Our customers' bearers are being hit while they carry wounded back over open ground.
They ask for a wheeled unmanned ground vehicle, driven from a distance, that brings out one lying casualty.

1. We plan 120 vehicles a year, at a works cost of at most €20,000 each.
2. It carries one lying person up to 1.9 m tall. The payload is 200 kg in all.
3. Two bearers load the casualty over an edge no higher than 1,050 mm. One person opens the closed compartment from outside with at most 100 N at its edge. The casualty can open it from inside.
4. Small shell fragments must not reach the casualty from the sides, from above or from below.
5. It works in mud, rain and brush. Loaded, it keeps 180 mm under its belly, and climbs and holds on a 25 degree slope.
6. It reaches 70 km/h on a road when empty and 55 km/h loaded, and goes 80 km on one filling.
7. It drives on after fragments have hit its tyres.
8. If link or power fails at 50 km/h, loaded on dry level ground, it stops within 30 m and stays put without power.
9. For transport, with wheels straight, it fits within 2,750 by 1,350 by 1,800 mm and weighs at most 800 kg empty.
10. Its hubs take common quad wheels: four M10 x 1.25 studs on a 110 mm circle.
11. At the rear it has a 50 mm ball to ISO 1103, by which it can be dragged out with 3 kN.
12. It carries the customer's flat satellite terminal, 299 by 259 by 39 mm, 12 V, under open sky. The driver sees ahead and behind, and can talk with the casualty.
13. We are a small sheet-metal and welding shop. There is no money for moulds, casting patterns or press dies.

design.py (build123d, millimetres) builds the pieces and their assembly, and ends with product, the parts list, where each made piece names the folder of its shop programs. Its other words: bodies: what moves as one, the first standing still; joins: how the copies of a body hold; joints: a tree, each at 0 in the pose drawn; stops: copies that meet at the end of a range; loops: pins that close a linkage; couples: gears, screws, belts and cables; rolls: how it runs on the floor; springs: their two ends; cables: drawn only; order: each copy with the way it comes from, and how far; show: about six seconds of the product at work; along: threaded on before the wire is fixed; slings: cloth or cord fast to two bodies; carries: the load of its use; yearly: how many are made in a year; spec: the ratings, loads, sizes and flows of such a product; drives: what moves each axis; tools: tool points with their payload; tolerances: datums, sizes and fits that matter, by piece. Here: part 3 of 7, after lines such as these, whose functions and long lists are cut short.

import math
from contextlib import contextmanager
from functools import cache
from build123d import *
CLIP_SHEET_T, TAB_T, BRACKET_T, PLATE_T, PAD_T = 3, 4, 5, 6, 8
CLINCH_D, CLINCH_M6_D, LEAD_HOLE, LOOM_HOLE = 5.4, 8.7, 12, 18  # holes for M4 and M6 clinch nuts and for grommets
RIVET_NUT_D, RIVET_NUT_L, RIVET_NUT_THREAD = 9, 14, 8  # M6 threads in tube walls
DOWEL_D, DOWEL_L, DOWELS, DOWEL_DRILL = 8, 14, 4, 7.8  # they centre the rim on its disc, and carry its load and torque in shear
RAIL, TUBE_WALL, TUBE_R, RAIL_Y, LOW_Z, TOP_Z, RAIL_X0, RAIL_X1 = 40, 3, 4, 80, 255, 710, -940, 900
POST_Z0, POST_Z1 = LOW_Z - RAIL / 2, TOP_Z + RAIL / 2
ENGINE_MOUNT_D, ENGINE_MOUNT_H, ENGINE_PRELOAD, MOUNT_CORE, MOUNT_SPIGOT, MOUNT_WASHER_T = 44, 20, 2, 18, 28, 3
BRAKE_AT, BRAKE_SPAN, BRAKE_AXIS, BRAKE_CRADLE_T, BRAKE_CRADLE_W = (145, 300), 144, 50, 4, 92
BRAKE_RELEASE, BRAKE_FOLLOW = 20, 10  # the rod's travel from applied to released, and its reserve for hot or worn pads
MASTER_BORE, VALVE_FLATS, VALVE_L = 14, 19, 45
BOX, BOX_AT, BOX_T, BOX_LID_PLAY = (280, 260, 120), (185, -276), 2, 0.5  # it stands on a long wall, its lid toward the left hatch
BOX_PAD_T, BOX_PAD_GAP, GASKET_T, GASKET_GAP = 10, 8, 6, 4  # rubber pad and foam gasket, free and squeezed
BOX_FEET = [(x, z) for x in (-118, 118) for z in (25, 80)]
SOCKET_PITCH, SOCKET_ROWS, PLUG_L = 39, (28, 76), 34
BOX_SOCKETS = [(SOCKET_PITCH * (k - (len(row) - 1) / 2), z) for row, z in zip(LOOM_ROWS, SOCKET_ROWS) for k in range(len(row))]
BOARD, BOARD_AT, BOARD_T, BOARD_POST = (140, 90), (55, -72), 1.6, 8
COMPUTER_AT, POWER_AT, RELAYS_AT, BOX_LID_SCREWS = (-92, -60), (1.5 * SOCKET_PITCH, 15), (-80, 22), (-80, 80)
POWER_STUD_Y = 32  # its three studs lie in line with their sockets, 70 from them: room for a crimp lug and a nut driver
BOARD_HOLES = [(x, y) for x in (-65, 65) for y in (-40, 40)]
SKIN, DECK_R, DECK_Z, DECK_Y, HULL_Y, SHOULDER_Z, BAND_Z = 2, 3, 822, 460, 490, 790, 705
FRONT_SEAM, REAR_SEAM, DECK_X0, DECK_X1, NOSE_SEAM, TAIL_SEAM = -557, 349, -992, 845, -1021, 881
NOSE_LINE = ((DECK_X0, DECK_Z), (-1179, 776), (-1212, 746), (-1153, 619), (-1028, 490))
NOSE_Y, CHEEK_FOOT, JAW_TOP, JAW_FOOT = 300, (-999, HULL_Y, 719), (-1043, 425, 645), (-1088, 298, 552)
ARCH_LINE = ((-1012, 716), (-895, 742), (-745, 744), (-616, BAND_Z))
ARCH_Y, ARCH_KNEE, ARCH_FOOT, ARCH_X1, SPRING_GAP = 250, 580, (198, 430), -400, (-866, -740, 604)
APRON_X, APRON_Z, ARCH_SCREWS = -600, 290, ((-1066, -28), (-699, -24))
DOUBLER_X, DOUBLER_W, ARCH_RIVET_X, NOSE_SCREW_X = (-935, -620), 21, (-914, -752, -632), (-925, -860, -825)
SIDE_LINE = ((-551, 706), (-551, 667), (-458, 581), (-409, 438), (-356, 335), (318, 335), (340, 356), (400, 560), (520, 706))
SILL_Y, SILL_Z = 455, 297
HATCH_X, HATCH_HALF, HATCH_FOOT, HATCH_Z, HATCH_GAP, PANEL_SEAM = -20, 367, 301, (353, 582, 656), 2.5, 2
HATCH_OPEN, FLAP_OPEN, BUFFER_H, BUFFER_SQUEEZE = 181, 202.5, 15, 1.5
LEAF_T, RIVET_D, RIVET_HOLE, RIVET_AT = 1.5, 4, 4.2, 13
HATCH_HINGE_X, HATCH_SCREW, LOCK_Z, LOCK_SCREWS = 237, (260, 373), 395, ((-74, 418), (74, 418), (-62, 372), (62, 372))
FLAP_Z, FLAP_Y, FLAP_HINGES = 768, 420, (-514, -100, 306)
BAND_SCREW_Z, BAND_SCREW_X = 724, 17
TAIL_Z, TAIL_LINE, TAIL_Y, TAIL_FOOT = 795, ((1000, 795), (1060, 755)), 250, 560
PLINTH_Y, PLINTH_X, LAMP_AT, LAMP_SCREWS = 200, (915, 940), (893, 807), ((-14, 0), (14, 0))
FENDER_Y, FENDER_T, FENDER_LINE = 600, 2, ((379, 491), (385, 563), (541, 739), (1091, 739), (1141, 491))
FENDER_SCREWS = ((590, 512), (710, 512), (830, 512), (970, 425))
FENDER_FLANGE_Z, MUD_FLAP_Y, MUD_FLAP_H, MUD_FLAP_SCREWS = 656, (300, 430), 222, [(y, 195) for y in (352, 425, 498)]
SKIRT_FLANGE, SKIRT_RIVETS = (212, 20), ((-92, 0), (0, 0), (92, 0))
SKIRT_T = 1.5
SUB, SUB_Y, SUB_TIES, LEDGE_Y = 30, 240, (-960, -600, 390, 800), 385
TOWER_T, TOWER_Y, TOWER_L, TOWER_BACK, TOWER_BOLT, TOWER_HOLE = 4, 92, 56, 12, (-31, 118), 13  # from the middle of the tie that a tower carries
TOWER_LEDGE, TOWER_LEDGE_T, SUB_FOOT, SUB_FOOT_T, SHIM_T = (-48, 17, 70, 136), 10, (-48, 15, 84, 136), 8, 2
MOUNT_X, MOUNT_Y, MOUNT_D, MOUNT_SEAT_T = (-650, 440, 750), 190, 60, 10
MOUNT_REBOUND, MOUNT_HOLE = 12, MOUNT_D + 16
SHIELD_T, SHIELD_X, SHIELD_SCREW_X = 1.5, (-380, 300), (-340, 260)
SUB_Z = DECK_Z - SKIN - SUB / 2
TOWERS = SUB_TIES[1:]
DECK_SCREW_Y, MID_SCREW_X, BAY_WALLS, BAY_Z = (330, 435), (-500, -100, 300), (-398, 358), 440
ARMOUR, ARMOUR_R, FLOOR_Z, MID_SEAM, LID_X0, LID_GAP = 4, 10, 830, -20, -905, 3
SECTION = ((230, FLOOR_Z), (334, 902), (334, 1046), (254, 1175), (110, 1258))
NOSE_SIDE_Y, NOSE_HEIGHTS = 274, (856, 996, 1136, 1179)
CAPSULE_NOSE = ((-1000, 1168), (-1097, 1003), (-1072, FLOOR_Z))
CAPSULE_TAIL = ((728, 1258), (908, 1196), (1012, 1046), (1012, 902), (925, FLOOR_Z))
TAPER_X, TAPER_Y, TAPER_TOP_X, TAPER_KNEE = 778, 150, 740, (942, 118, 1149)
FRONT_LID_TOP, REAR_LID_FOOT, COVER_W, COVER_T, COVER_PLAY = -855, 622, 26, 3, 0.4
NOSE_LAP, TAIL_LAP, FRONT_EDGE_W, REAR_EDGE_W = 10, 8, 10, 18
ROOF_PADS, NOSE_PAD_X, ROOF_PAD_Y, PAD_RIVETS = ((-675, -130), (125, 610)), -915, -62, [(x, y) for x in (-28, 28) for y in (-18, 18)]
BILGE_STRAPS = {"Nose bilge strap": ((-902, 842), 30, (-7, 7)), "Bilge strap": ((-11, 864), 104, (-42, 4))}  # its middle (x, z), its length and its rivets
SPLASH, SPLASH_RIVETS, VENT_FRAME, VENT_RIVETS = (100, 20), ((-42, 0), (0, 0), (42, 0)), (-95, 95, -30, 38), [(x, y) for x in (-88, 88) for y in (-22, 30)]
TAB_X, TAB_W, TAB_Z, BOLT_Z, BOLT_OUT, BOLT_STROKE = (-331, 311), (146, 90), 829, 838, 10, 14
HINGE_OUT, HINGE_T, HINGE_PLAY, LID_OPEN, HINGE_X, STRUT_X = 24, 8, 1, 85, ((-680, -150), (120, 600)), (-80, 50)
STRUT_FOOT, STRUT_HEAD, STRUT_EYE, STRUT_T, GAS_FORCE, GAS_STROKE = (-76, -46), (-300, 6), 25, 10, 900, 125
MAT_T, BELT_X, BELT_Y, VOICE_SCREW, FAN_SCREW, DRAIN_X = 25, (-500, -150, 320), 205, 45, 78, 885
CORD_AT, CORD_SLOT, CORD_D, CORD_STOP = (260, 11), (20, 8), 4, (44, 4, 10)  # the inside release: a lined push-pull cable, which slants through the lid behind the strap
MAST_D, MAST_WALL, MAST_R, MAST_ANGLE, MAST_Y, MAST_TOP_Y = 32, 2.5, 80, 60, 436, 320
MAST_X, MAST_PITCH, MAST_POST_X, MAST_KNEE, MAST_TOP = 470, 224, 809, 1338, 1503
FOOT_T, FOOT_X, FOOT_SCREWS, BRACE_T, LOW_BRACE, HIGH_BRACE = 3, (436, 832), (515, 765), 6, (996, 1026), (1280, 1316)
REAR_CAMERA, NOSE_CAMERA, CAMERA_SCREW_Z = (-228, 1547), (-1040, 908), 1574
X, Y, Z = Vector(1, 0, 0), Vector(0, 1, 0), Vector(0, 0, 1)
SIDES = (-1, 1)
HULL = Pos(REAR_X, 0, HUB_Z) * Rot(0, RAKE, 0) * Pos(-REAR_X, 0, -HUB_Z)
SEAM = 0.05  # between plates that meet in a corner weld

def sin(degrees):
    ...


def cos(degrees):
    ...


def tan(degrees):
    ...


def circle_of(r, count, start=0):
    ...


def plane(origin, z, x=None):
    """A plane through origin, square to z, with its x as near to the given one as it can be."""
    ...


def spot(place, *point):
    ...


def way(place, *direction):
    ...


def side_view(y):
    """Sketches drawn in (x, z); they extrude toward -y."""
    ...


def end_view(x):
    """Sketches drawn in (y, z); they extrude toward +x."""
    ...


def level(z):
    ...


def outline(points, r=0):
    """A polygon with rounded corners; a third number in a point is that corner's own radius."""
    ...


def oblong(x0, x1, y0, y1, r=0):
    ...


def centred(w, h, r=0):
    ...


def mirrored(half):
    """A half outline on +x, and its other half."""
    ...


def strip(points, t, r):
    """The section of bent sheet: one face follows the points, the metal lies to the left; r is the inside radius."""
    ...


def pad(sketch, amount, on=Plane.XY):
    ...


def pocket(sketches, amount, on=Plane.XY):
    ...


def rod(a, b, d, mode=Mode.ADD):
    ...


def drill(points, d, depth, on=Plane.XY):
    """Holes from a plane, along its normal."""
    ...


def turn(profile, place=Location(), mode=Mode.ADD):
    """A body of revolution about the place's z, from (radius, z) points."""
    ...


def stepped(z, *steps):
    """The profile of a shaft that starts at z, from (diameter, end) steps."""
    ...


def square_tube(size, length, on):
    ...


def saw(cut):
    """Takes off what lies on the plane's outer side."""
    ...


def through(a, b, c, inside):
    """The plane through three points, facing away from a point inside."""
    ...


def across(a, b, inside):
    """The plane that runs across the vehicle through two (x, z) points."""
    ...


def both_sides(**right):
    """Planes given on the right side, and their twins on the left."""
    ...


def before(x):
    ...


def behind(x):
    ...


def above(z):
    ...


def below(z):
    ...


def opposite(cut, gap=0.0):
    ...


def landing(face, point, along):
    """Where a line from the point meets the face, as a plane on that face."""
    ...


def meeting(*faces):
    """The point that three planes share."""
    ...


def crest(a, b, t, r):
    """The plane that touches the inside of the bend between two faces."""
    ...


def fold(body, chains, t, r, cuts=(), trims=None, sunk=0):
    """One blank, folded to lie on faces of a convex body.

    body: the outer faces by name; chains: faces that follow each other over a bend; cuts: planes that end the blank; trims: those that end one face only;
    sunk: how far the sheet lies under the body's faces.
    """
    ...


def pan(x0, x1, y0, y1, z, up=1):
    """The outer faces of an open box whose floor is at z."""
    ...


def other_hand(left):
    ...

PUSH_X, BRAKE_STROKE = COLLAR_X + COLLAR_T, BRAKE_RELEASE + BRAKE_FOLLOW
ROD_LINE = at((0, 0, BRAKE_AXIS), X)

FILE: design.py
def make_master_piston():
    piston = BRAKE_SPAN / 2 + 10 + BRAKE_RELEASE
    with BuildPart() as part:
        turn(stepped(PUSH_X, (12, piston), (MASTER_BORE - 0.1, piston + 30)), ROD_LINE)
        drill([(0, BRAKE_AXIS)], 8, 15, end_view(PUSH_X))
    return part.part


# ================================================================ control box
WALLS = ("front", "rear", "left", "right")
COMPUTER_SCREWS, POWER_SCREWS, RELAY_SCREWS = [(0, -52), (0, 52)], [(-54, 0), (54, 0)], [(-44, 0), (44, 0)]
MODULES = {"Computer": (COMPUTER_AT, COMPUTER_SCREWS), "Power module": (POWER_AT, POWER_SCREWS), "Relay block": (RELAYS_AT, RELAY_SCREWS)}
MODULE_SCREWS = [(u + x, v + y) for (u, v), screws in MODULES.values() for x, y in screws]
LID_SCREW_Z = BOX[2] - 10


def make_box_pan():
    # Its corners are welded shut; the beads aren't drawn
    l, w, h = BOX
    with BuildPart() as part:
        fold(pan(-l / 2, l / 2, -w / 2, w / 2, 0), [["floor", wall] for wall in WALLS], BOX_T, BOX_T, [below(h)])
        drill(BOX_FEET, CLINCH_M6_D, -BOX_T, side_view(-w / 2))
        drill([(BOARD_AT[0] + x, BOARD_AT[1] + y) for x, y in BOARD_HOLES], 4.2, BOX_T)
        drill(MODULE_SCREWS, CLINCH_D, BOX_T)
        drill(BOX_SOCKETS, 20.4, BOX_T, side_view(w / 2))
        drill([(y, LID_SCREW_Z) for y in BOX_LID_SCREWS], CLINCH_D, l, end_view(-l / 2))
    return part.part


def make_box_lid():
    l, w, h = BOX[0] + 2 * (BOX_T + BOX_LID_PLAY), BOX[1] + 2 * (BOX_T + BOX_LID_PLAY), BOX[2] + GASKET_GAP + BOX_T
    with BuildPart() as part:
        fold(pan(-l / 2, l / 2, -w / 2, w / 2, h, -1), [["floor", wall] for wall in WALLS], BOX_T, BOX_T, [above(BOX[2] - 20)])
        drill([(y, LID_SCREW_Z) for y in BOX_LID_SCREWS], 4.5, l, end_view(-l / 2))
    return part.part


def make_box_gasket():
    with BuildPart() as part:
        pad(centred(BOX[0] + 2 * BOX_LID_PLAY, BOX[1] + 2 * BOX_LID_PLAY, 3), GASKET_T)
        pocket(centred(BOX[0] - 20, BOX[1] - 20, 4), GASKET_T)
    return part.part


def make_box_pad():
    with BuildPart() as part:
        pad(oblong(3 - BOX[0] / 2, BOX[0] / 2 - 3, 24 - BOX[2], -4, 6), BOX_PAD_T)
        drill([(x, -z) for x, z in BOX_FEET], 7, BOX_PAD_T)
    return part.part


def make_interface_board():
    with BuildPart() as part:
        pad(centred(*BOARD), BOARD_T)
        drill(BOARD_HOLES, 3.2, BOARD_T)
    return part.part


def make_computer():
    with BuildPart() as part:
        pad(centred(76, 116, 5), 4)
        pad(centred(76, 90, 5), 40)
        pocket([Pos(x, 0) * centred(4, 90) for x in range(-28, 29, 8)], 8, level(32))
        drill(COMPUTER_SCREWS, 4.5, 4)
    return part.part


def make_power_module():
    with BuildPart() as part:
        pad(centred(120, 40, 4), 4)
        pad(centred(94, 40, 4), 46)
        pad(oblong(-47, 47, 10, POWER_STUD_Y + 11, 4), 20)
        for k in (-1, 0, 1):
            turn(stepped(20, (12, 30), (6, 36)), Pos(k * SOCKET_PITCH, POWER_STUD_Y))
        drill(POWER_SCREWS, 4.5, 4)
    return part.part


def make_relay_block():
    with BuildPart() as part:
        pad(centred(100, 40, 4), 4)
        pad(centred(74, 40, 4), 32)
        for x in (-24, 0, 24):
            for y in (-9, 9):
                pad(Pos(x, y) * centred(22, 15, 1), 14, level(32))
        drill(RELAY_SCREWS, 4.5, 4)
    return part.part


CONNECTOR_KEYS = {"Plus": (0,), "Minus": (-60, 60), "Steering": (0, 180), "Drive": (0, 90), "Signal": (0, 120, 240), "Data": (-30, 30, 180), "Coax": (0, 60, 180)}


def connector(kind):
    """Panel socket with its plug; each kind has its own keys, and each socket of a kind its own coding pin."""
    with BuildPart() as part:
        turn(stepped(-12, (20, 0), (26, 4), (22, 20), (16, PLUG_L)))
        for angle in CONNECTOR_KEYS[kind]:
            pad(Rot(0, 0, angle) * oblong(10, 12.5, -1.5, 1.5), 10, level(4))
    return part.part


# ================================================================ standard fasteners; every screw and plain nut goes in with thread locker, which also seals it
HEXAGON = {6: (10, 4, 5.2), 8: (13, 5.3, 6.8), 10: (16, 6.4, 8.4), 12: (18, 0, 10.8), 14: (21, 0, 7), 16: (24, 0, 14.8), 20: (30, 0, 18)}  # across flats, head, nut
BUTTON = {3: (5.7, 1.65, 2), 4: (7.6, 2.2, 2.5), 5: (9.5, 2.75, 3), 6: (10.5, 3.3, 4), 8: (14, 4.4, 5)}  # head, its height, key


def hexagon(flats):
    return outline(circle_of(flats / 2 / cos(30), 6))


def hex_bolt(d, length):
    with BuildPart() as part:
        pad(hexagon(HEXAGON[d][0]), HEXAGON[d][1])
        rod((0, 0, 0), (0, 0, -length), d)
    return part.part


def button_screw(d, length):
    head, high, key = BUTTON[d]
    with BuildPart() as part:
        turn([(0, -length), (d / 2, -length), (d / 2, 0), (head / 2, 0), (head / 2, 0.25 * high), (0.36 * head, high, 0.3 * head), (0, high)])
        pocket(hexagon(key), high, level(0.4 * high))
    return part.part


def nut(d, collar=0, thin=False):
    flats, high = HEXAGON[d][0], d / 2 if thin else HEXAGON[d][2]
    with BuildPart() as part:
        pad(hexagon(flats), high)
        rod((0, 0, 0), (0, 0, high + collar), flats - 1)
        drill([(0, 0)], d, high + collar)
    return part.part


def shoulder_screw(d, shoulder, thread, length):
    """z = 0 is the shoulder's seat."""
    with BuildPart() as part:
        turn(stepped(-length, (thread, 0), (d, shoulder), (d + 6, shoulder + 5)))
        pocket(hexagon(d / 2), 3, level(shoulder + 2))
    return part.part


def make_hinge_pin():
    return shoulder_screw(10, HINGE_T + 2 * HINGE_PLAY, 8, HINGE_T)


def make_strut_pin():
    return shoulder_screw(12, STRUT_EYE, 10, STRUT_T)


WASHERS = {6: (6.4, 12, 1.6), 10: (10.5, 20, 2)}  # bore, outside, thickness


def washer(d):
    bore, outside, t = WASHERS[d]
    with BuildPart() as part:
        turn([(bore / 2, 0), (outside / 2, 0), (outside / 2, t), (bore / 2, t)])
    return part.part


def clinch_nut(d):
    shank, body, high = {4: (CLINCH_D, 7.9, 2), 6: (CLINCH_M6_D, 11, 4)}[d]
    with BuildPart() as part:
        turn([(d / 2, -0.9), (shank / 2, -0.9), (shank / 2, 0), (body / 2, 0), (body / 2, high), (d / 2, high)])
    return part.part


def make_dowel():
    r = DOWEL_D / 2
    with BuildPart() as part:
        turn([(0, 0), (r - 0.8, 0), (r, 0.8), (r, DOWEL_L - 0.8), (r - 0.8, DOWEL_L), (0, DOWEL_L)])
    return part.part


def make_rivet_nut():
    # Its sunk rim, and the bulge that setting raises behind the wall, aren't drawn
    top = RIVET_NUT_THREAD - RIVET_NUT_L
    with BuildPart() as part:
        turn([(3, -RIVET_NUT_L), (RIVET_NUT_D / 2, -RIVET_NUT_L), (RIVET_NUT_D / 2, 0), (3.6, 0), (3.6, top), (3, top)])
    return part.part


def rivet(grip):
    with BuildPart() as part:
        turn([(0, -grip - 2.4), (2.6, -grip - 2.4, 2), (3.5, -grip), (RIVET_D / 2, -grip), (RIVET_D / 2, 0), (3.5, 0), (2.6, 2.4, 2), (0, 2.4)])
    return part.part


def grommet(hole, t, bore):
    """The sheet lies from z = 0 to t."""
    r, lip = hole / 2, hole / 2 + 1.2
    with BuildPart() as part:
        turn([(bore / 2, -1.5), (lip, -1.5, 1), (lip, 0), (r, 0), (r, t), (lip, t), (lip, t + 1.5, 1), (bore / 2, t + 1.5)])
    return part.part


def make_lead_grommet():
    return grommet(LEAD_HOLE, SKIN, 5.4)


def make_loom_grommet():
    return grommet(LOOM_HOLE, SKIN, 13)


def make_floor_grommet():
    return grommet(LOOM_HOLE, ARMOUR, 10)


def make_cord_grommet():
    l, w = CORD_SLOT
    oval = lambda grow: centred(l + 2 * grow, w + 2 * grow, w / 2 + grow)
    with BuildPart() as part:
        pad(oval(0), ARMOUR)
        for z in (-1.5, ARMOUR):
            pad(oval(1.2), 1.5, level(z))
        pocket(oval(-1.7), ARMOUR + 3, level(-1.5))
    return part.part


def make_board_standoff():
    with BuildPart() as part:
        turn([(1.5, 0), (2.1, 0), (2.1, BOARD_POST), (1.5, BOARD_POST)])
    return part.part


# ================================================================ hull
CORE = (0, 0, 700)
NOSE_FACES = ("slope", "brow", "face", "chin")
DECK = {"deck": below(DECK_Z), **both_sides(chamfer=through((0, DECK_Y, DECK_Z), (1, DECK_Y, DECK_Z), (0, HULL_Y, SHOULDER_Z), CORE), band=plane((0, HULL_Y, 0), Y))}
DECK_CHAIN = ["left band", "left chamfer", "deck", "right chamfer", "right band"]
NOSE_CORNER = (NOSE_SEAM, HULL_Y, SHOULDER_Z)
CHEEK = through(NOSE_CORNER, CHEEK_FOOT, (NOSE_LINE[2][0], NOSE_Y, NOSE_LINE[2][1]), CORE)
NOSE = {**DECK, **{name: across(a, b, CORE) for name, a, b in zip(NOSE_FACES, NOSE_LINE, NOSE_LINE[1:])},
        **both_sides(shoulder=through((DECK_X0, DECK_Y, DECK_Z), NOSE_CORNER, (-1200, NOSE_Y, 762), CORE), cheek=CHEEK,
                     jaw=through(landing(CHEEK, JAW_TOP, Y).origin, landing(CHEEK, (NOSE_LINE[3][0], 0, NOSE_LINE[3][1] + 4), Y).origin, JAW_FOOT, CORE))}
TAIL = {"top": below(TAIL_Z), "slope": across(*TAIL_LINE, CORE), "back": before(TAIL_LINE[1][0]),
        **both_sides(corner=through((TAIL_SEAM, HULL_Y, 0), (TAIL_SEAM, HULL_Y, 1), (TAIL_LINE[1][0], TAIL_Y + 25, 0), CORE),
                     bevel=through((915, 410, TAIL_Z), (TAIL_LINE[0][0], TAIL_Y, TAIL_Z), (TAIL_LINE[1][0], TAIL_Y + 25, TAIL_LINE[1][1] - 4), CORE))}
DECK_TOP, DECK_STEP = level(DECK_Z), across((DECK_X1, DECK_Z), (TAIL_SEAM, SHOULDER_Z), CORE)
REAR_DECK = {**DECK, "step": DECK_STEP}

FRONT_DECK_SCREWS = [(x, s * y) for x, y in ((SUB_TIES[0], DECK_SCREW_Y[0]), *((SUB_TIES[1], y) for y in DECK_SCREW_Y)) for s in SIDES]
NOSE_SCREWS = [(x, s * DECK_SCREW_Y[1]) for x in NOSE_SCREW_X for s in SIDES]
MID_DECK_SCREWS = [(x, s * SUB_Y) for x in MID_SCREW_X for s in SIDES]
REAR_DECK_SCREWS = [(x, s * DECK_SCREW_Y[0]) for x in SUB_TIES[2:] for s in SIDES]
MAST_FOOT_Z = DECK_Z + FOOT_T
NOSE_LEAD, CABIN_LEAD, ANTENNA_LEAD = (-982, -292), (560, 170), (520, 170)  # cable holes in the deck
ARCH_LEAD, LAMP_LEAD_Y, HEAD_LEAD, SERVICE_LEAD = (-925, 750), 170, (889, -282), (1085, -200)  # more cable holes
STOP_BUTTON, KEY_SWITCH = (-170, 586), (-110, 586)  # on the tail wall
HINGE_Z = HATCH_Z[2] + HATCH_GAP / 2
RIVET_X = [s * HATCH_HINGE_X + e * RIVET_AT for s in SIDES for e in SIDES]


def leg_hole():
    """The opening that a mast's front leg passes through, about its place at the foot."""
    return oblong(MAST_X - 23, MAST_X + 19.5, -16.1, 16.1, 15)


def over_arch(x, rise=0):
    """A point (x, z) so far over the edge of the front wheel's arch."""
    (x0, z0), (x1, z1) = next(pair for pair in zip(ARCH_LINE, ARCH_LINE[1:]) if x <= pair[1][0])
    return x, z0 + (z1 - z0) * (x - x0) / (x1 - x0) + rise


ARCH_RIVETS = [over_arch(x, DOUBLER_W / 2) for x in ARCH_RIVET_X]


def make_arch_doubler():
    # Riveted behind the arch's edge, which it stiffens
    xs = (DOUBLER_X[0], ARCH_LINE[1][0], ARCH_LINE[2][0], DOUBLER_X[1])
    with BuildPart() as part:
        pad(outline([*(over_arch(x) for x in xs), *(over_arch(x, DOUBLER_W) for x in xs[::-1])]), SKIN)
        drill(ARCH_RIVETS, RIVET_HOLE, SKIN)
    return part.part


def make_front_deck():
    with BuildPart() as part:
        fold({k: p for k, p in NOSE.items() if "jaw" not in k}, [DECK_CHAIN], SKIN, DECK_R, [before(FRONT_SEAM - 1), above(BAND_Z)])
        pocket(outline([*ARCH_LINE, (ARCH_LINE[-1][0], 690), (ARCH_LINE[0][0], 690)]), 2 * HULL_Y, side_view(HULL_Y))
        drill([(FRONT_SEAM - BAND_SCREW_X, BAND_SCREW_Z)], 6.6, 2 * HULL_Y, side_view(HULL_Y))
        drill(ARCH_RIVETS, RIVET_HOLE, 2 * HULL_Y, side_view(HULL_Y))
        drill(FRONT_DECK_SCREWS + NOSE_SCREWS, 6.6, -SKIN, DECK_TOP)
        drill([NOSE_LEAD], LEAD_HOLE, -SKIN, DECK_TOP)
        r = MOUNT_HOLE / 2  # open to the rear, so that the front section slides out from under the capsule
        pocket([oblong(MOUNT_X[0] - r, FRONT_SEAM + r, s * MOUNT_Y - r, s * MOUNT_Y + r, r) for s in SIDES], -SKIN, DECK_TOP)
    return part.part


def make_middle_deck():
    with BuildPart() as part:
        pad(oblong(FRONT_SEAM + 1, REAR_SEAM - 1, 2 - FLAP_Y, FLAP_Y - 2, 2), -SKIN, DECK_TOP)
        drill(MID_DECK_SCREWS, 6.6, -SKIN, DECK_TOP)
    return part.part


def make_rear_deck():
    with BuildPart() as part:
        fold(REAR_DECK, [DECK_CHAIN], SKIN, DECK_R, [behind(REAR_SEAM + 1), before(TAIL_SEAM - 1.5), above(BAND_Z)])
        drill([(REAR_SEAM + BAND_SCREW_X, BAND_SCREW_Z)], 6.6, 2 * HULL_Y, side_view(HULL_Y))
        drill(REAR_DECK_SCREWS, 6.6, -SKIN, DECK_TOP)
        drill([(x, s * MAST_Y) for x in FOOT_SCREWS for s in SIDES], 9, -SKIN, DECK_TOP)
        pocket([Pos(0, s * MAST_Y) * leg_hole() for s in SIDES], -SKIN, DECK_TOP)
        drill([CABIN_LEAD, ANTENNA_LEAD], LOOM_HOLE, -SKIN, DECK_TOP)
        drill([(x, s * MOUNT_Y) for x in MOUNT_X[1:] for s in SIDES], MOUNT_HOLE, -SKIN, DECK_TOP)
    return part.part


def make_deck_step():
    with BuildPart() as part:
        fold(REAR_DECK, [["step"]], SKIN, SKIN, [above(TAIL_Z + SEAM)])
    return part.part


def make_nose_plate():
    with BuildPart() as part:
        fold(NOSE, [NOSE_FACES], SKIN, SKIN, [above(NOSE_LINE[-1][1])])
        for name, z in (("face", 685), ("chin", 555)):  # radiator air
            grille = plane(landing(NOSE[name], (0, 0, z), X).origin, NOSE[name].z_dir, Y)
            pocket([Pos(x, y) * centred(200, 12, 6) for x in (-115, 115) for y in (-40, -20, 0, 20, 40)], -SKIN, grille)
    return part.part


@cache
def make_nose_cheek_left():
    top, foot, cheek, jaw = (Vector(p[0], -p[1], p[2]) for p in (JAW_TOP, JAW_FOOT, CHEEK_FOOT, JAW_TOP))
    ahead, roots = (-1300, -300, 700), {name: NOSE[name].offset(2 * SEAM) for name in ("left chamfer", "left band")}  # it butts against the deck
    with BuildPart() as part:
        fold(NOSE | roots, [["left shoulder", "left cheek", "left jaw"]], SKIN, SKIN, trims={
            "left shoulder": [behind(-1180)],
            "left cheek": [through(cheek, jaw, jaw + NOSE["left cheek"].z_dir, ahead)],
            "left jaw": [through(top, foot + X * 14, top + NOSE["left jaw"].z_dir, ahead)]})
    return part.part


def make_nose_cheek_right():
    return other_hand(make_nose_cheek_left())


ARCH = {"upper": plane((0, -ARCH_Y, 0), -Y), "lower": through((0, -ARCH_Y, ARCH_KNEE), (1, -ARCH_Y, ARCH_KNEE), (0, -ARCH_FOOT[0], ARCH_FOOT[1]), CORE)}
ARCH_SLOPE = landing(ARCH["lower"], (0, 0, ARCH_KNEE), Y)


@cache
def make_arch_wall_left():
    """Behind the wheel its slope runs on down as an apron."""
    x0, x1, top = SPRING_GAP
    with BuildPart() as part:
        fold(ARCH, [["upper", "lower"]], SKIN, SKIN, [before(ARCH_X1), below(SUB_Z - SUB / 2), above(APRON_Z), *(NOSE[k].offset(-5) for k in NOSE_FACES)])
        pocket(outline([(x0, 560), (x1, 560), (x1, top, 12), (x0, top, 12)]), -SKIN, side_view(-ARCH_Y))
        drill([ARCH_LEAD], LEAD_HOLE, -SKIN, side_view(-ARCH_Y))
        pocket(outline([(x0, 3), (x1, 3), (x1, -60, 20), (-670, -110, 20), (APRON_X, -170, 20), (APRON_X, -400), (-1100, -400), (-1100, -95), (x0, -95, 20)]), -6, ARCH_SLOPE.offset(2))  # spring, upper arm and tie rod
        drill(ARCH_SCREWS, CLINCH_M6_D, -SKIN, ARCH_SLOPE)
    return part.part


def make_arch_wall_right():
    return other_hand(make_arch_wall_left())


def hatch_outline(grow=0.0):
    foot, knee, top = HATCH_Z
    return outline(mirrored([(HATCH_FOOT + 0.75 * grow, foot - grow), (HATCH_HALF + grow, knee), (HATCH_HALF + grow, top + grow)]), 4 + grow)


@cache
def make_side_panel_left():
    y, knee = -HULL_Y - SKIN, SIDE_LINE[4][1]
    walls = {"side": plane((0, y, 0), -Y), "sill": through((0, y, knee), (1, y, knee), (0, -SILL_Y, SILL_Z), CORE)}
    x0, x1 = SIDE_LINE[4][0], SIDE_LINE[5][0]
    with BuildPart() as part:
        fold(walls, [["side", "sill"]], SKIN, SKIN, [behind(x0), before(x1), above(SILL_Z), below(knee + 10)])
        pad(outline([*SIDE_LINE[:4], (x0, knee + 5), (x1, knee + 5), *SIDE_LINE[6:]]), SKIN, side_view(-HULL_Y))
        pocket(Pos(HATCH_X, 0) * hatch_outline(HATCH_GAP), SKIN, side_view(-HULL_Y))
        pocket(oblong(SIDE_LINE[0][0], HATCH_X, HATCH_Z[1], HATCH_Z[1] + PANEL_SEAM), SKIN, side_view(-HULL_Y))  # the seam ahead of the hatch
        drill([(HATCH_X + x, HINGE_Z + RIVET_AT) for x in RIVET_X], RIVET_HOLE, SKIN, side_view(-HULL_Y))
    return part.part


def make_side_panel_right():
    return other_hand(make_side_panel_left())


def make_side_band():
    half = (REAR_SEAM - FRONT_SEAM) / 2
    with BuildPart() as part:
        pad(oblong(1 - half, half - 1, BAND_Z - 15, FLAP_Z - 1, 2), SKIN)
        drill([(s * (half - BAND_SCREW_X), BAND_SCREW_Z) for s in SIDES], 6.6, SKIN)
    return part.part


def make_hatch():
    with BuildPart() as part:
        pad(hatch_outline(), SKIN)
        drill([(s * HATCH_SCREW[0], HATCH_SCREW[1]) for s in SIDES], 6.6, SKIN)
        drill([(0, LOCK_Z)], 22.4, SKIN)
        drill(LOCK_SCREWS, CLINCH_D, SKIN)
        drill([(x, HINGE_Z - RIVET_AT) for x in RIVET_X], RIVET_HOLE, SKIN)
    return part.part


def make_lock_plate():
    with BuildPart() as part:
        pad(outline(mirrored([(68, 363), (86, 427)]), 3), SKIN)
        drill([(0, LOCK_Z)], 22.4, SKIN)
        drill(LOCK_SCREWS, 4.5, SKIN)
    return part.part


def make_hatch_stop():
    # Welded behind the side panel: the hatch's buffer closes on it
    depth = BUFFER_H - BUFFER_SQUEEZE
    with BuildPart() as part:
        pad(strip([(85, 0), (58, 0), (58 - depth / tan(25), -depth), (-14, -depth)], BRACKET_T, 6), 32, side_view(16))
    return part.part


def make_hatch_buffer():
    with BuildPart() as part:
        turn([(0, -BUFFER_H), (9, -BUFFER_H, 2), (10, 0), (0, 0)])
        drill([(0, 0)], 6, -8)
    return part.part


FLAP_X = (FRONT_SEAM + REAR_SEAM) / 2
FLAP_LATCH = landing(DECK["left chamfer"], (0, 0, (DECK_Z + SHOULDER_Z) / 2), Y)


def make_rim_flap():
    half = (REAR_SEAM - FRONT_SEAM) / 2 - 2
    with BuildPart() as part:
        fold(DECK, [DECK_CHAIN[:3]], SKIN, DECK_R, [behind(-half), before(half), above(FLAP_Z + 1), plane((0, -FLAP_Y, 0), Y)])
        pocket(centred(48, 22, 11), -SKIN, FLAP_LATCH)
        drill([(-50, 0), (50, 0)], 4.5, -SKIN, FLAP_LATCH)
    return part.part


def make_tail_plate():
    with BuildPart() as part:
        fold(TAIL, [["top", "slope", "back"]], SKIN, SKIN, [behind(TAIL_SEAM - 11), above(TAIL_FOOT), plane((0, 482, 0), Y), plane((0, -482, 0), -Y)])
        drill(VISOR_SCREWS, CLINCH_D, -SKIN, TAIL_SLOPE)
        pocket([oblong(-210, 210, z, z + 22, 8) for z in (612, 650, 688)], -SKIN, end_view(TAIL_LINE[1][0]))
        drill([(LAMP_AT[0], s * LAMP_LEAD_Y) for s in SIDES], LEAD_HOLE, -SKIN, level(TAIL_Z))
        drill([STOP_BUTTON, KEY_SWITCH], 22.4, -SKIN, end_view(TAIL_LINE[1][0]))
    return part.part


@cache
def make_tail_corner_left():
    with BuildPart() as part:
        fold(TAIL, [["left bevel", "left corner"]], SKIN, SKIN, [behind(TAIL_SEAM + 1.5), above(BAND_Z)])
    return part.part


def make_tail_corner_right():
    return other_hand(make_tail_corner_left())


TAIL_SLOPE, VISOR_SCREWS = landing(TAIL["slope"], (1040, 0, 0), Z), [(0, y) for y in (-200, 0, 200)]


def make_tail_visor():
    with BuildPart() as part:
        pad(outline([(-10, -230), (52, -185), (52, 185), (-10, 230)], 4), SKIN)
        drill(VISOR_SCREWS, 4.5, SKIN)
    return part.part


def make_plinth():
    """The deck's middle runs on over the tail."""
    body = {**pan(0, 2000, -PLINTH_Y, PLINTH_Y, DECK_Z, -1), "rear": across((PLINTH_X[0], DECK_Z), (PLINTH_X[1], TAIL_Z), CORE)}
    foot = [opposite(DECK_STEP, 0.3)]
    with BuildPart() as part:
        fold(body, [["left", "floor", "right"], ["floor", "rear"]], SKIN, SKIN, [behind(DECK_X1 + 3), above(TAIL_Z + SEAM)], {"left": foot, "right": foot, "rear": [above(TAIL_Z + 0.3)]})
        drill([(LAMP_AT[0] + x, LAMP_AT[1]) for x, _ in LAMP_SCREWS], CLINCH_D, 2 * PLINTH_Y, side_view(PLINTH_Y))
        drill([LAMP_AT], 5, 2 * PLINTH_Y, side_view(PLINTH_Y))
    return part.part


def make_lashing_eye():
    with BuildPart() as part:
        pad(outline([(-22, 0), (22, 0), (22, 26, 20), (-22, 26, 20)]), PLATE_T)
        drill([(0, 14)], 9, PLATE_T)
    return part.part


FENDER_FRONT = plane(((FENDER_LINE[1][0] + FENDER_LINE[2][0]) / 2, 0, (FENDER_LINE[1][1] + FENDER_LINE[2][1]) / 2), across(*FENDER_LINE[1:3], (740, 0, 500)).z_dir)
SKIRT_RIVET_Y = FENDER_Y - SKIRT_T - SKIRT_FLANGE[1] / 2
FENDER_BACK = plane((FENDER_LINE[4][0], 0, FENDER_LINE[4][1]), across(*FENDER_LINE[3:], CORE).z_dir, Y)


@cache
def make_fender_left():
    inner, z = HULL_Y + SKIN + 1, FENDER_LINE[3][1]
    faces = {name: across(a, b, (740, 0, 500)) for name, a, b in zip(("lip", "front", "top", "back"), FENDER_LINE, FENDER_LINE[1:])}
    flank, outer = plane((0, -inner, 0), Y), plane((0, SKIRT_T - FENDER_Y, 0), -Y)
    with BuildPart() as part:
        fold(faces, [list(faces)], FENDER_T, FENDER_T, [outer, above(FENDER_LINE[0][1]), plane((0, -MUD_FLAP_Y[0], 0), Y)], {"lip": [flank], "front": [flank], "back": [above(FENDER_FLANGE_Z)]})
        pocket(outline([(500, -inner), (TAIL_SEAM + 2, -inner), (TAIL_LINE[1][0] + 3, -TAIL_Y - 27), (500, -TAIL_Y)]), -12, level(z + 2))
        drill([(x, -y) for x, y in FENDER_SCREWS], 6.6, -FENDER_T, level(z))
        drill([(-y, v) for y, v in MUD_FLAP_SCREWS], 6.6, -FENDER_T, FENDER_BACK)
        drill([(u, -SKIRT_RIVET_Y) for u, _ in SKIRT_RIVETS], RIVET_HOLE, -FENDER_T, FENDER_FRONT)
    return part.part


def make_fender_right():
    return other_hand(make_fender_left())


def make_fender_skirt():
    """Plain sheet, alike on both sides; drawn in (x, z)."""
    with BuildPart() as part:
        pad(outline(FENDER_LINE), SKIRT_T)
    return part.part


def make_skirt_flange():
    # Welded to the skirt and riveted under the fender's front, which meets the brush first
    with BuildPart() as part:
        pad(centred(*SKIRT_FLANGE), SKIRT_T)
        drill(SKIRT_RIVETS, RIVET_HOLE, SKIRT_T)
    return part.part


def make_mud_flap():
    """In (outward, up) on the right fender's back, and turned over on the left; it narrows toward the ground."""
    (top, foot), outer = MUD_FLAP_Y, FENDER_Y - SKIRT_T - 0.5
    inner = foot + (top - foot) * MUD_FLAP_H / math.dist(*FENDER_LINE[3:])
    with BuildPart() as part:
        pad(outline([(foot, 0), (outer, 0), (outer, MUD_FLAP_H), (inner, MUD_FLAP_H)]), SKIRT_T)
        drill(MUD_FLAP_SCREWS, 6.6, SKIRT_T)
    return part.part


def make_fender_ledge():
    # Welded to the band and the tail's corner under the fender
    along = (Vector(TAIL_LINE[1][0], TAIL_Y + 25) - Vector(TAIL_SEAM, HULL_Y)).normalized() * 150
    end = (TAIL_SEAM + along.X, HULL_Y + along.Y)
    with BuildPart() as part:
        pad(outline([(565, HULL_Y), (TAIL_SEAM, HULL_Y), end, (end[0] + 40, end[1] + 32, 8), (TAIL_SEAM + 20, HULL_Y + 40, 20), (565, HULL_Y + 40, 8)]), PLATE_T)
        drill(FENDER_SCREWS, 6, PLATE_T)
    return part.part


# ---------------------------------------------------------------- subframe
SUB_X0, SUB_X1 = SUB_TIES[0] - SUB / 2, SUB_TIES[-1] + SUB / 2
OUTRIGGER_END, OUTRIGGER_MITRE = 469, 43


def make_subframe_rail():
    with BuildPart() as part:
        square_tube(SUB, SUB_X1 - SUB_X0, end_view(SUB_X0))
        drill([(x, 0) for x in MID_SCREW_X], RIVET_NUT_D, -TUBE_WALL, level(SUB / 2))
        drill([(x, 0) for x in SHIELD_SCREW_X], RIVET_NUT_D, TUBE_WALL, level(-SUB / 2))
    return part.part


def make_subframe_tie():
    half = SUB_Y - SUB / 2
    with BuildPart() as part:
        square_tube(SUB, 2 * half, side_view(half))
    return part.part


def make_outrigger():
    with BuildPart() as part:
        square_tube(SUB, 500 - SUB_Y - SUB / 2, side_view(500))
        saw(plane((0, OUTRIGGER_END, 0), (0, cos(OUTRIGGER_MITRE), sin(OUTRIGGER_MITRE))))
        drill([(0, y) for y in DECK_SCREW_Y], RIVET_NUT_D, -TUBE_WALL, level(SUB / 2))
    return part.part


LEDGE_X = (SUB_TIES[1] + SUB / 2, SUB_TIES[2] - SUB / 2)


def make_ledge_rail():
    """Between two outriggers, under the edge of the middle deck, across which the patient is loaded."""
    with BuildPart() as part:
        square_tube(SUB, LEDGE_X[1] - LEDGE_X[0], end_view(LEDGE_X[0]))
    return part.part


def make_deck_bar():
    """Between the front outriggers, under the deck's edge."""
    with BuildPart() as part:
        pad(oblong(SUB_TIES[0] + SUB / 2, SUB_TIES[1] - SUB / 2, -10, 10), PLATE_T)
        drill([(x, 0) for x in NOSE_SCREW_X], 6, PLATE_T)
    return part.part


def make_hanger():
    """Under an outrigger's end: the bands on both sides of a seam are screwed to it."""
    y, z = HULL_Y - SKIN, SUB_Z - SUB / 2
    with BuildPart() as part:
        pad(strip([(y, BAND_Z + 2), (y, z), (y - 50, z)], PLATE_T, PLATE_T), 110, end_view(-55))
        drill([(s * BAND_SCREW_X, BAND_SCREW_Z) for s in SIDES], 6, PLATE_T, side_view(y))
    return part.part


def make_bay_wall():
    y0, z1 = SUB_Y - 10, SUB_Z - SUB / 2
    with BuildPart() as part:
        pad(outline([(y0, BAY_Z), (HULL_Y, BAY_Z), (HULL_Y, 686), (430, 700), (430, z1 - 10), (SUB_Y + 12, z1 - 10), (SUB_Y + 12, z1), (y0, z1)]), SKIN)
    return part.part


def make_mast_pad():
    x0, x1 = SUB_TIES[2] + SUB / 2, SUB_TIES[3] - SUB / 2
    with BuildPart() as part:
        pad(oblong(x0, x1, -45, 14), PAD_T)
        pocket(oblong(MAST_X - 36, MAST_X + 22, -22, 22, 10), PAD_T)
        drill([(x, 0) for x in FOOT_SCREWS], 8, PAD_T)
    return part.part


def make_mount_seat():
    """A gusset under a tie and a rail."""
    with BuildPart() as part:
        pad(centred(110, 100, 8), MOUNT_SEAT_T)
        drill([(0, 0)], MOUNT_SPIGOT, MOUNT_SEAT_T)
    return part.part


SHIELD_SCREWS = [(x, s * SUB_Y) for x in SHIELD_SCREW_X for s in SIDES]


def make_heat_shield():
    """Between engine and deck, with the subframe's depth as an air gap."""
    with BuildPart() as part:
        pad(oblong(*SHIELD_X, -SUB_Y - 14, SUB_Y + 14, 8), SHIELD_T)
        drill(SHIELD_SCREWS, 6.6, SHIELD_T)
    return part.part


SUB_FOOT_Z = SUB_Z - SUB / 2 - SUB_FOOT_T
TOWER_TOPS = {x: SUB_FOOT_Z - TOWER_LEDGE_T - SHIM_T * (x == TOWERS[1]) for x in TOWERS}  # the front and rear towers set the hull's height; the middle one stands low, and is shimmed


def make_subframe_foot():
    """Welded under a tie: the hull stands on six of them, bare face on bare face, and is bolted down through them."""
    with BuildPart() as part:
        pad(oblong(*SUB_FOOT, 5), SUB_FOOT_T)
        drill([TOWER_BOLT], TOWER_HOLE, SUB_FOOT_T)
    return part.part


def make_tower_ledge():
    """Caps a corner of a tower."""
    with BuildPart() as part:
        pad(oblong(*TOWER_LEDGE, 5), TOWER_LEDGE_T)
        drill([TOWER_BOLT], 10, TOWER_LEDGE_T)
    return part.part


def make_tower_shim():
    """Cut in 0.5 to 4 mm, and picked to bring the middle ledges level with the others."""
    with BuildPart() as part:
        pad(oblong(*SUB_FOOT, 5), SHIM_T)
        drill([TOWER_BOLT], 11, SHIM_T)
    return part.part


def tower(x):
    """A channel that stands on the upper rails, under a tie of the subframe."""
    back, rails = x + TOWER_BACK, plane(spot(HULL.inverse(), 0, 0, POST_Z1), way(HULL.inverse(), 0, 0, -1))
    faces = {"back": before(back), "left": plane((0, -TOWER_Y, 0), -Y), "right": plane((0, TOWER_Y, 0), Y)}
    with BuildPart() as part:
        fold(faces, [["left", "back", "right"]], TOWER_T, TOWER_T, [behind(back - TOWER_L), below(TOWER_TOPS[x]), rails], {"back": [rails.offset(-0.2)]})
    return part.part


def make_front_tower():
    return tower(TOWERS[0])


def make_middle_tower():
    return tower(TOWERS[1])


def make_rear_tower():
    return tower(TOWERS[2])


# ---------------------------------------------------------------- hull fittings, bought
KNUCKLE, CAM_Z = 4, -17.1


def hinge_half(length, width, fixed, riveted=False):
    """Half of a butt hinge on z = 0, its pin along x; the fixed leaf lies on +y."""
    s, third = (1 if fixed else -1), length / 6
    spans = ((-length / 2, -third - 0.2), (third + 0.2, length / 2)) if fixed else ((-third, third),)
    with BuildPart() as part:
        pad(oblong(-length / 2, length / 2, s * (KNUCKLE + 0.4), s * width, 1), LEAF_T)
        if riveted:
            drill([(e * RIVET_AT, s * RIVET_AT) for e in SIDES], RIVET_HOLE, LEAF_T)
        for a, b in spans:
            pad(oblong(a, b, s * 1.5, s * (KNUCKLE + 1)), LEAF_T)
            rod((a, 0, KNUCKLE + 0.2), (b, 0, KNUCKLE + 0.2), 2 * KNUCKLE)
        rod((-length / 2, 0, KNUCKLE + 0.2), (length / 2, 0, KNUCKLE + 0.2), 4 if fixed else 4.1, Mode.ADD if fixed else Mode.SUBTRACT)
    return part.part


def make_hatch_hinge_leaf():
    return hinge_half(44, 21, True, riveted=True)


def make_hatch_hinge_strap():
    return hinge_half(44, 21, False, riveted=True)


def make_flap_hinge_leaf():
    return hinge_half(80, 10, True)


def make_flap_hinge_strap():
    return hinge_half(80, 10, False)


def make_hatch_lock():
    """Quarter-turn lock for a 22 mm hole."""
    with BuildPart() as part:
        turn([(7.1, -14), (11, -14), (11, 0), (20, 0), (19, 3), (14, 5), (10.1, 5), (10.1, 1), (7.1, 1)])
    return part.part


def make_hatch_lock_barrel():
    with BuildPart() as part:
        turn(stepped(-14.1, (14, 1.1), (20, 5)))
        pad(centred(8, 8, 1), -3, level(-14.1))
        pocket(centred(12, 3), 2, level(3))
        drill([(0, 0)], 5, 12, level(CAM_Z))
    return part.part


def make_lock_cam():
    # Cranked, so that its tip lies behind the side panel
    with BuildPart() as part:
        pad(strip([(-58, 10), (-36, 10), (-24, 0), (12, 0)], CLIP_SHEET_T, CLIP_SHEET_T), 20, end_view(-10))
        pocket(centred(8.1, 8.1, 0.5), CLIP_SHEET_T)
    return part.part


def panel_nut(d):
    with BuildPart() as part:
        pad(hexagon(d + 5), 5)
        drill([(0, 0)], d, 5)
    return part.part


def make_panel_nut():
    return panel_nut(22)


def make_connector_nut():
    return panel_nut(20)


def make_flap_latch():
    """Flush quarter-turn latch: an oval cup behind the sheet."""
    with BuildPart() as part:
        pad(centred(116, 26, 6), -6, level(-SKIN))
        pad(centred(54, 26, 12), -14, level(-SKIN))
        pocket(centred(48, 22, 11), -8, level(-SKIN))
        drill([(-10, 0)], 10.2, -20)
        drill([(-50, 0), (50, 0)], 4, -8)
    return part.part


def make_flap_latch_cam():
    with BuildPart() as part:
        turn(stepped(-39, (10, -SKIN - 17), (18, -SKIN - 14.1), (10, -SKIN - 7.9), (19, -1)))
        pad(oblong(-9, 9, -9, 53, 6), -3, level(-36.6))
    return part.part


def make_reflector():
    with BuildPart() as part:
        pad(centred(56, 70, 6), 6)
    return part.part


def make_marker_lamp():
    with BuildPart() as part:
        pad(centred(42, 16, 3), 3)
        turn([(0, 3), (6.5, 3), (6.5, 7, 3), (0, 7)])
        drill(LAMP_SCREWS, 4.5, 3)
    return part.part


def make_key_switch():
    # For a 22 mm hole
    with BuildPart() as part:
        turn(stepped(-36, (20, -14), (22, 0), (30, 4), (22, 9)))
        pocket(centred(10, 2.5), -6, level(9))
    return part.part


def make_stop_button():
    # Mushroom stop button for a 22 mm hole, with two break contacts
    with BuildPart() as part:
        turn(stepped(-36, (20, -14), (22, 0), (30, 6), (18, 14), (40, 24)))
    return part.part


# ================================================================ capsule
HEART = (0, 0, 1040)
BANDS = ("bilge", "side", "upper", "top")


def nose_section():
    """The half section at the nose seam: its sides stay parallel to those amidships, so that every facet is flat."""
    z1, z2, z3, z4 = NOSE_HEIGHTS
    lean = [(b[0] - a[0]) / (b[1] - a[1]) for a, b in zip(SECTION, SECTION[1:])]
    y3 = NOSE_SIDE_Y + lean[2] * (z3 - z2)
    return (NOSE_SIDE_Y - lean[0] * (z1 - FLOOR_Z), FLOOR_Z), (NOSE_SIDE_Y, z1), (NOSE_SIDE_Y, z2), (y3, z3), (y3 + lean[3] * (z4 - z3), z4)


def barrel(x, section):
    """The long facets from the middle seam to a section at x."""
    sides = {name: through((MID_SEAM, *a), (MID_SEAM, *b), (x, *c), HEART) for name, a, b, c in zip(BANDS, SECTION, SECTION[1:], section)}
    return {"floor": above(FLOOR_Z), "roof": across((MID_SEAM, SECTION[4][1]), (x, section[4][1]), HEART), **both_sides(**sides)}


FORE_BARREL, AFT_BARREL = barrel(LID_X0, nose_section()), barrel(TAPER_X, SECTION)
FORE = {**FORE_BARREL, "forehead": across(*CAPSULE_NOSE[:2], HEART), "chin": across(*CAPSULE_NOSE[1:], HEART)}
SPINE = ("nape", "back", "stern", "heel")
TAIL_X = CAPSULE_TAIL[2][0]
AFT = {**AFT_BARREL, **{name: across(a, b, HEART) for name, a, b in zip(SPINE, CAPSULE_TAIL, CAPSULE_TAIL[1:])},
       **both_sides(keel=through((TAPER_X, *SECTION[1]), (TAIL_X, TAPER_Y, SECTION[1][1]), (CAPSULE_TAIL[4][0], 80, FLOOR_Z), HEART),
                    flank=through((TAPER_X, *SECTION[1]), (TAPER_X, *SECTION[2]), (TAIL_X, TAPER_Y, SECTION[2][1]), HEART),
                    haunch=through((TAPER_X, *SECTION[2]), (TAIL_X, TAPER_Y, SECTION[2][1]), (TAPER_TOP_X, *SECTION[3]), HEART),
                    crown=through((CAPSULE_TAIL[0][0], *SECTION[4]), (TAPER_TOP_X, *SECTION[3]), TAPER_KNEE, HEART))}
TRAY_CHAIN = ["left bilge", "floor", "right bilge", "right side", "right upper"]
LID_CHAIN = ["left side", "left upper", "left top", "roof", "right top"]
BROW_SEAM = across((LID_X0, NOSE_HEIGHTS[1]), (FRONT_LID_TOP, NOSE_HEIGHTS[3]), (-1200, 0, 1100))
SLANT_SEAM = across((REAR_LID_FOOT, SECTION[1][1]), (TAPER_TOP_X - 8, SECTION[3][1]), HEART)
FLOOR_TOP = level(FLOOR_Z + ARMOUR)
# Cabin air is blown in at the feet, on the right, far from the exhaust, and leaves by two outlets behind the head
INLET, *OUTLETS = (plane(landing(face, (x, 0, z), Y).origin, face.z_dir, Z.cross(face.z_dir))
                   for face, x, z in ((FORE["right upper"], -810, 1070), (AFT["left haunch"], 860, 1105), (AFT["right haunch"], 860, 1105)))
NOSE_CAMERA_SEAT = landing(FORE["left side"].offset(-COVER_PLAY), (NOSE_CAMERA[0], 0, NOSE_CAMERA[1]), Y)
VOICE_SEAT = landing(AFT["right side"], (640, 0, 975), Y)
ANTENNA_AT = (407, 0)


def along_nose_seam(start, end):
    """Trims that keep a band from start to end behind the nose seam, which stands upright on the side and leans back above it."""
    seams = {name: before(LID_X0) if name == "left side" else BROW_SEAM for name in LID_CHAIN}
    return {name: [opposite(seam, start), seam.offset(end)] for name, seam in seams.items()}


def seam_rivets(body, seams):
    """Seats on a lid's facets along a seam, one plane for each facet: two on a wide facet, one on a narrow one."""
    ring, rows = ["left bilge", *LID_CHAIN, "right upper"], []
    for last, name, following, seam in zip(ring, LID_CHAIN, ring[2:], seams):
        a, b = (meeting(body[name], body[other], seam) for other in (last, following))
        rows.append([plane(a + (b - a) * share, body[name].z_dir) for share in ((0.25, 0.75) if (b - a).length > 130 else (0.5,))])
    return rows


TAIL_COVER_X = TAPER_TOP_X - 2
NOSE_RIVETS = seam_rivets(FORE_BARREL, [seam.offset((COVER_W - NOSE_LAP) / 2) for seam in (before(LID_X0), *[BROW_SEAM] * 4)])
MIDDLE_RIVETS = seam_rivets(AFT_BARREL, [before(MID_SEAM + LID_GAP + REAR_EDGE_W - 6)] * 5)
TAIL_RIVETS = seam_rivets(AFT_BARREL, [SLANT_SEAM.offset((TAIL_LAP - COVER_W) / 2)] * 2 + [before(TAIL_COVER_X - COVER_W + 6.5)] * 3)


def rivet_holes(rows):
    for row in rows:
        for seat in row:
            drill([(0, 0)], RIVET_HOLE, -ARMOUR - COVER_T, seat.offset(COVER_T))


def roof_seat(body, x, sunk=0):
    return landing(body["roof"].offset(-sunk), (x, ROOF_PAD_Y, 0), Z)


def bilge_seat(name):
    """A bilge strap's plane, and its rivets in it."""
    (x, z), _, rivets = BILGE_STRAPS[name]
    return landing((FORE if x < MID_SEAM else AFT)["left bilge"], (x, 0, z), Y), [(2, y) for y in rivets]

def splash_seat(body, face, side, ends):
    """On an end plate's outer face, along its corner weld with a side; ends are the faces that bound that corner."""
    a, b = (meeting(*(body[name].offset(-ARMOUR) for name in (face, side, end))) for end in ends)
    inboard = body[face].z_dir.cross(b - a).normalized()
    inboard *= -math.copysign(SPLASH[1] / 2 + 1, inboard.dot(body[side].z_dir))
    return plane((a + b) / 2 + inboard + body[face].z_dir * ARMOUR, body[face].z_dir, b - a)


NOSE_SPLASH = [splash_seat(FORE, "forehead", f"{side} upper", (f"{side} top", "chin")) for side in ("left", "right")]
TAIL_SPLASH = [splash_seat(AFT, "back", f"{side} haunch", (f"{side} crown", "stern")) for side in ("left", "right")]


def armour_holes(seat, points):
    drill(points, RIVET_HOLE, -ARMOUR, seat)


def mount_holes(xs):
    drill([(x, s * MOUNT_Y) for x in xs for s in SIDES], 11, -ARMOUR, FLOOR_TOP)


def air_slots(vent):
    # Under a hood
    pocket([Pos(x, 4) * centred(12, 30, 6) for x in (-50, -25, 0, 25, 50)], -ARMOUR, vent)


def make_front_tub():
    with BuildPart() as part:
        fold(FORE, [TRAY_CHAIN], ARMOUR, ARMOUR_R, [before(MID_SEAM - SEAM)])
        mount_holes(MOUNT_X[:1])
        air_slots(INLET)
        armour_holes(*bilge_seat("Nose bilge strap"))
    return part.part


def make_rear_tub():
    with BuildPart() as part:
        fold(AFT, [TRAY_CHAIN], ARMOUR, ARMOUR_R, [behind(MID_SEAM + SEAM)])
        mount_holes(MOUNT_X[1:])
        drill([CABIN_LEAD, ANTENNA_LEAD], LOOM_HOLE, -ARMOUR, FLOOR_TOP)
        drill([(DRAIN_X, 0)], 8, -ARMOUR, FLOOR_TOP)
        armour_holes(*bilge_seat("Bilge strap"))
    return part.part


def make_nose_hood():
    with BuildPart() as part:
        fold(FORE, [LID_CHAIN], ARMOUR, ARMOUR_R, trims=along_nose_seam(-1000, -LID_GAP), sunk=COVER_PLAY)
        drill([(0, -22), (0, 22)], 5.5, -ARMOUR, NOSE_CAMERA_SEAT)
        armour_holes(roof_seat(FORE, NOSE_PAD_X, COVER_PLAY), PAD_RIVETS)
    return part.part


def make_capsule_nose():
    with BuildPart() as part:
        fold(FORE, [["forehead", "chin"]], ARMOUR, ARMOUR_R)
        for seat in NOSE_SPLASH:
            armour_holes(seat, SPLASH_RIVETS)
    return part.part


def make_capsule_spine():
    with BuildPart() as part:
        fold(AFT, [SPINE], ARMOUR, ARMOUR_R)
        for seat in TAIL_SPLASH:
            armour_holes(seat, SPLASH_RIVETS)
    return part.part


@cache
def make_capsule_quarter_left():
    with BuildPart() as part:
        fold(AFT, [["left keel", "left flank", "left haunch", "left crown"]], ARMOUR, ARMOUR_R, [crest(AFT[a], AFT[b], ARMOUR, ARMOUR_R) for a, b in (("floor", "left bilge"), *zip(SPINE, SPINE[1:]))])
        air_slots(OUTLETS[0])
        armour_holes(OUTLETS[0], VENT_RIVETS)
    return part.part


def make_capsule_quarter_right():
    return other_hand(make_capsule_quarter_left())


def make_capsule_jamb():
    with BuildPart() as part:
        fold(AFT, [LID_CHAIN[:2]], ARMOUR, ARMOUR_R, [opposite(SLANT_SEAM, LID_GAP)], sunk=COVER_PLAY)
    return part.part


def make_vent_hood():
    """Open at its lower edge."""
    faces = {"roof": through((0, 34, 0), (1, 34, 0), (0, -26, 22), (0, 0, -10)), "left": behind(-80), "right": before(80)}
    with BuildPart() as part:
        fold(faces, [["left", "roof", "right"]], SKIN, SKIN, [above(SEAM), plane((0, -26, 0), -Y), plane((0, 34, 0), Y)])
    return part.part


def riveted_strip(shape, rivets):
    pad(shape, COVER_T)
    drill(rivets, RIVET_HOLE, COVER_T)


def make_vent_frame():
    with BuildPart() as part:
        riveted_strip(oblong(*VENT_FRAME, 4), VENT_RIVETS)
        pocket(oblong(-74, 74, -20, 26, 4), COVER_T)
    return part.part


def make_splash_strip():
    # Riveted inside an end plate, behind its corner weld
    with BuildPart() as part:
        riveted_strip(centred(*SPLASH, 3), SPLASH_RIVETS)
    return part.part


def bilge_strap(name):
    """Carries a seam's cover on down the bilge."""
    with BuildPart() as part:
        riveted_strip(centred(COVER_W, BILGE_STRAPS[name][1], 2), bilge_seat(name)[1])
    return part.part


def make_nose_bilge_strap():
    return bilge_strap("Nose bilge strap")


def make_bilge_strap():
    return bilge_strap("Bilge strap")


def lid(body, cuts, trims, latch, rivets, pads):
    """The hinge edge stands back, so that the lid turns clear of the wall; the inside pull's cable comes out behind the release strap."""
    fold(body, [LID_CHAIN], ARMOUR, ARMOUR_R, cuts, {**trims, "right top": [*trims.get("right top", ()), body["right upper"].offset(-ARMOUR - 1)]})
    pocket(centred(*CORD_SLOT, CORD_SLOT[1] / 2), -ARMOUR, Plane(latch * CORD_SEAT))
    rivet_holes(rivets)
    for x in pads:
        armour_holes(roof_seat(body, x), PAD_RIVETS)


def make_front_lid():
    with BuildPart() as part:
        lid(FORE, [before(MID_SEAM - LID_GAP)], along_nose_seam(0, 1000), latch_frame(FORE, TAB_X[0]), NOSE_RIVETS, ROOF_PADS[0])
    return part.part
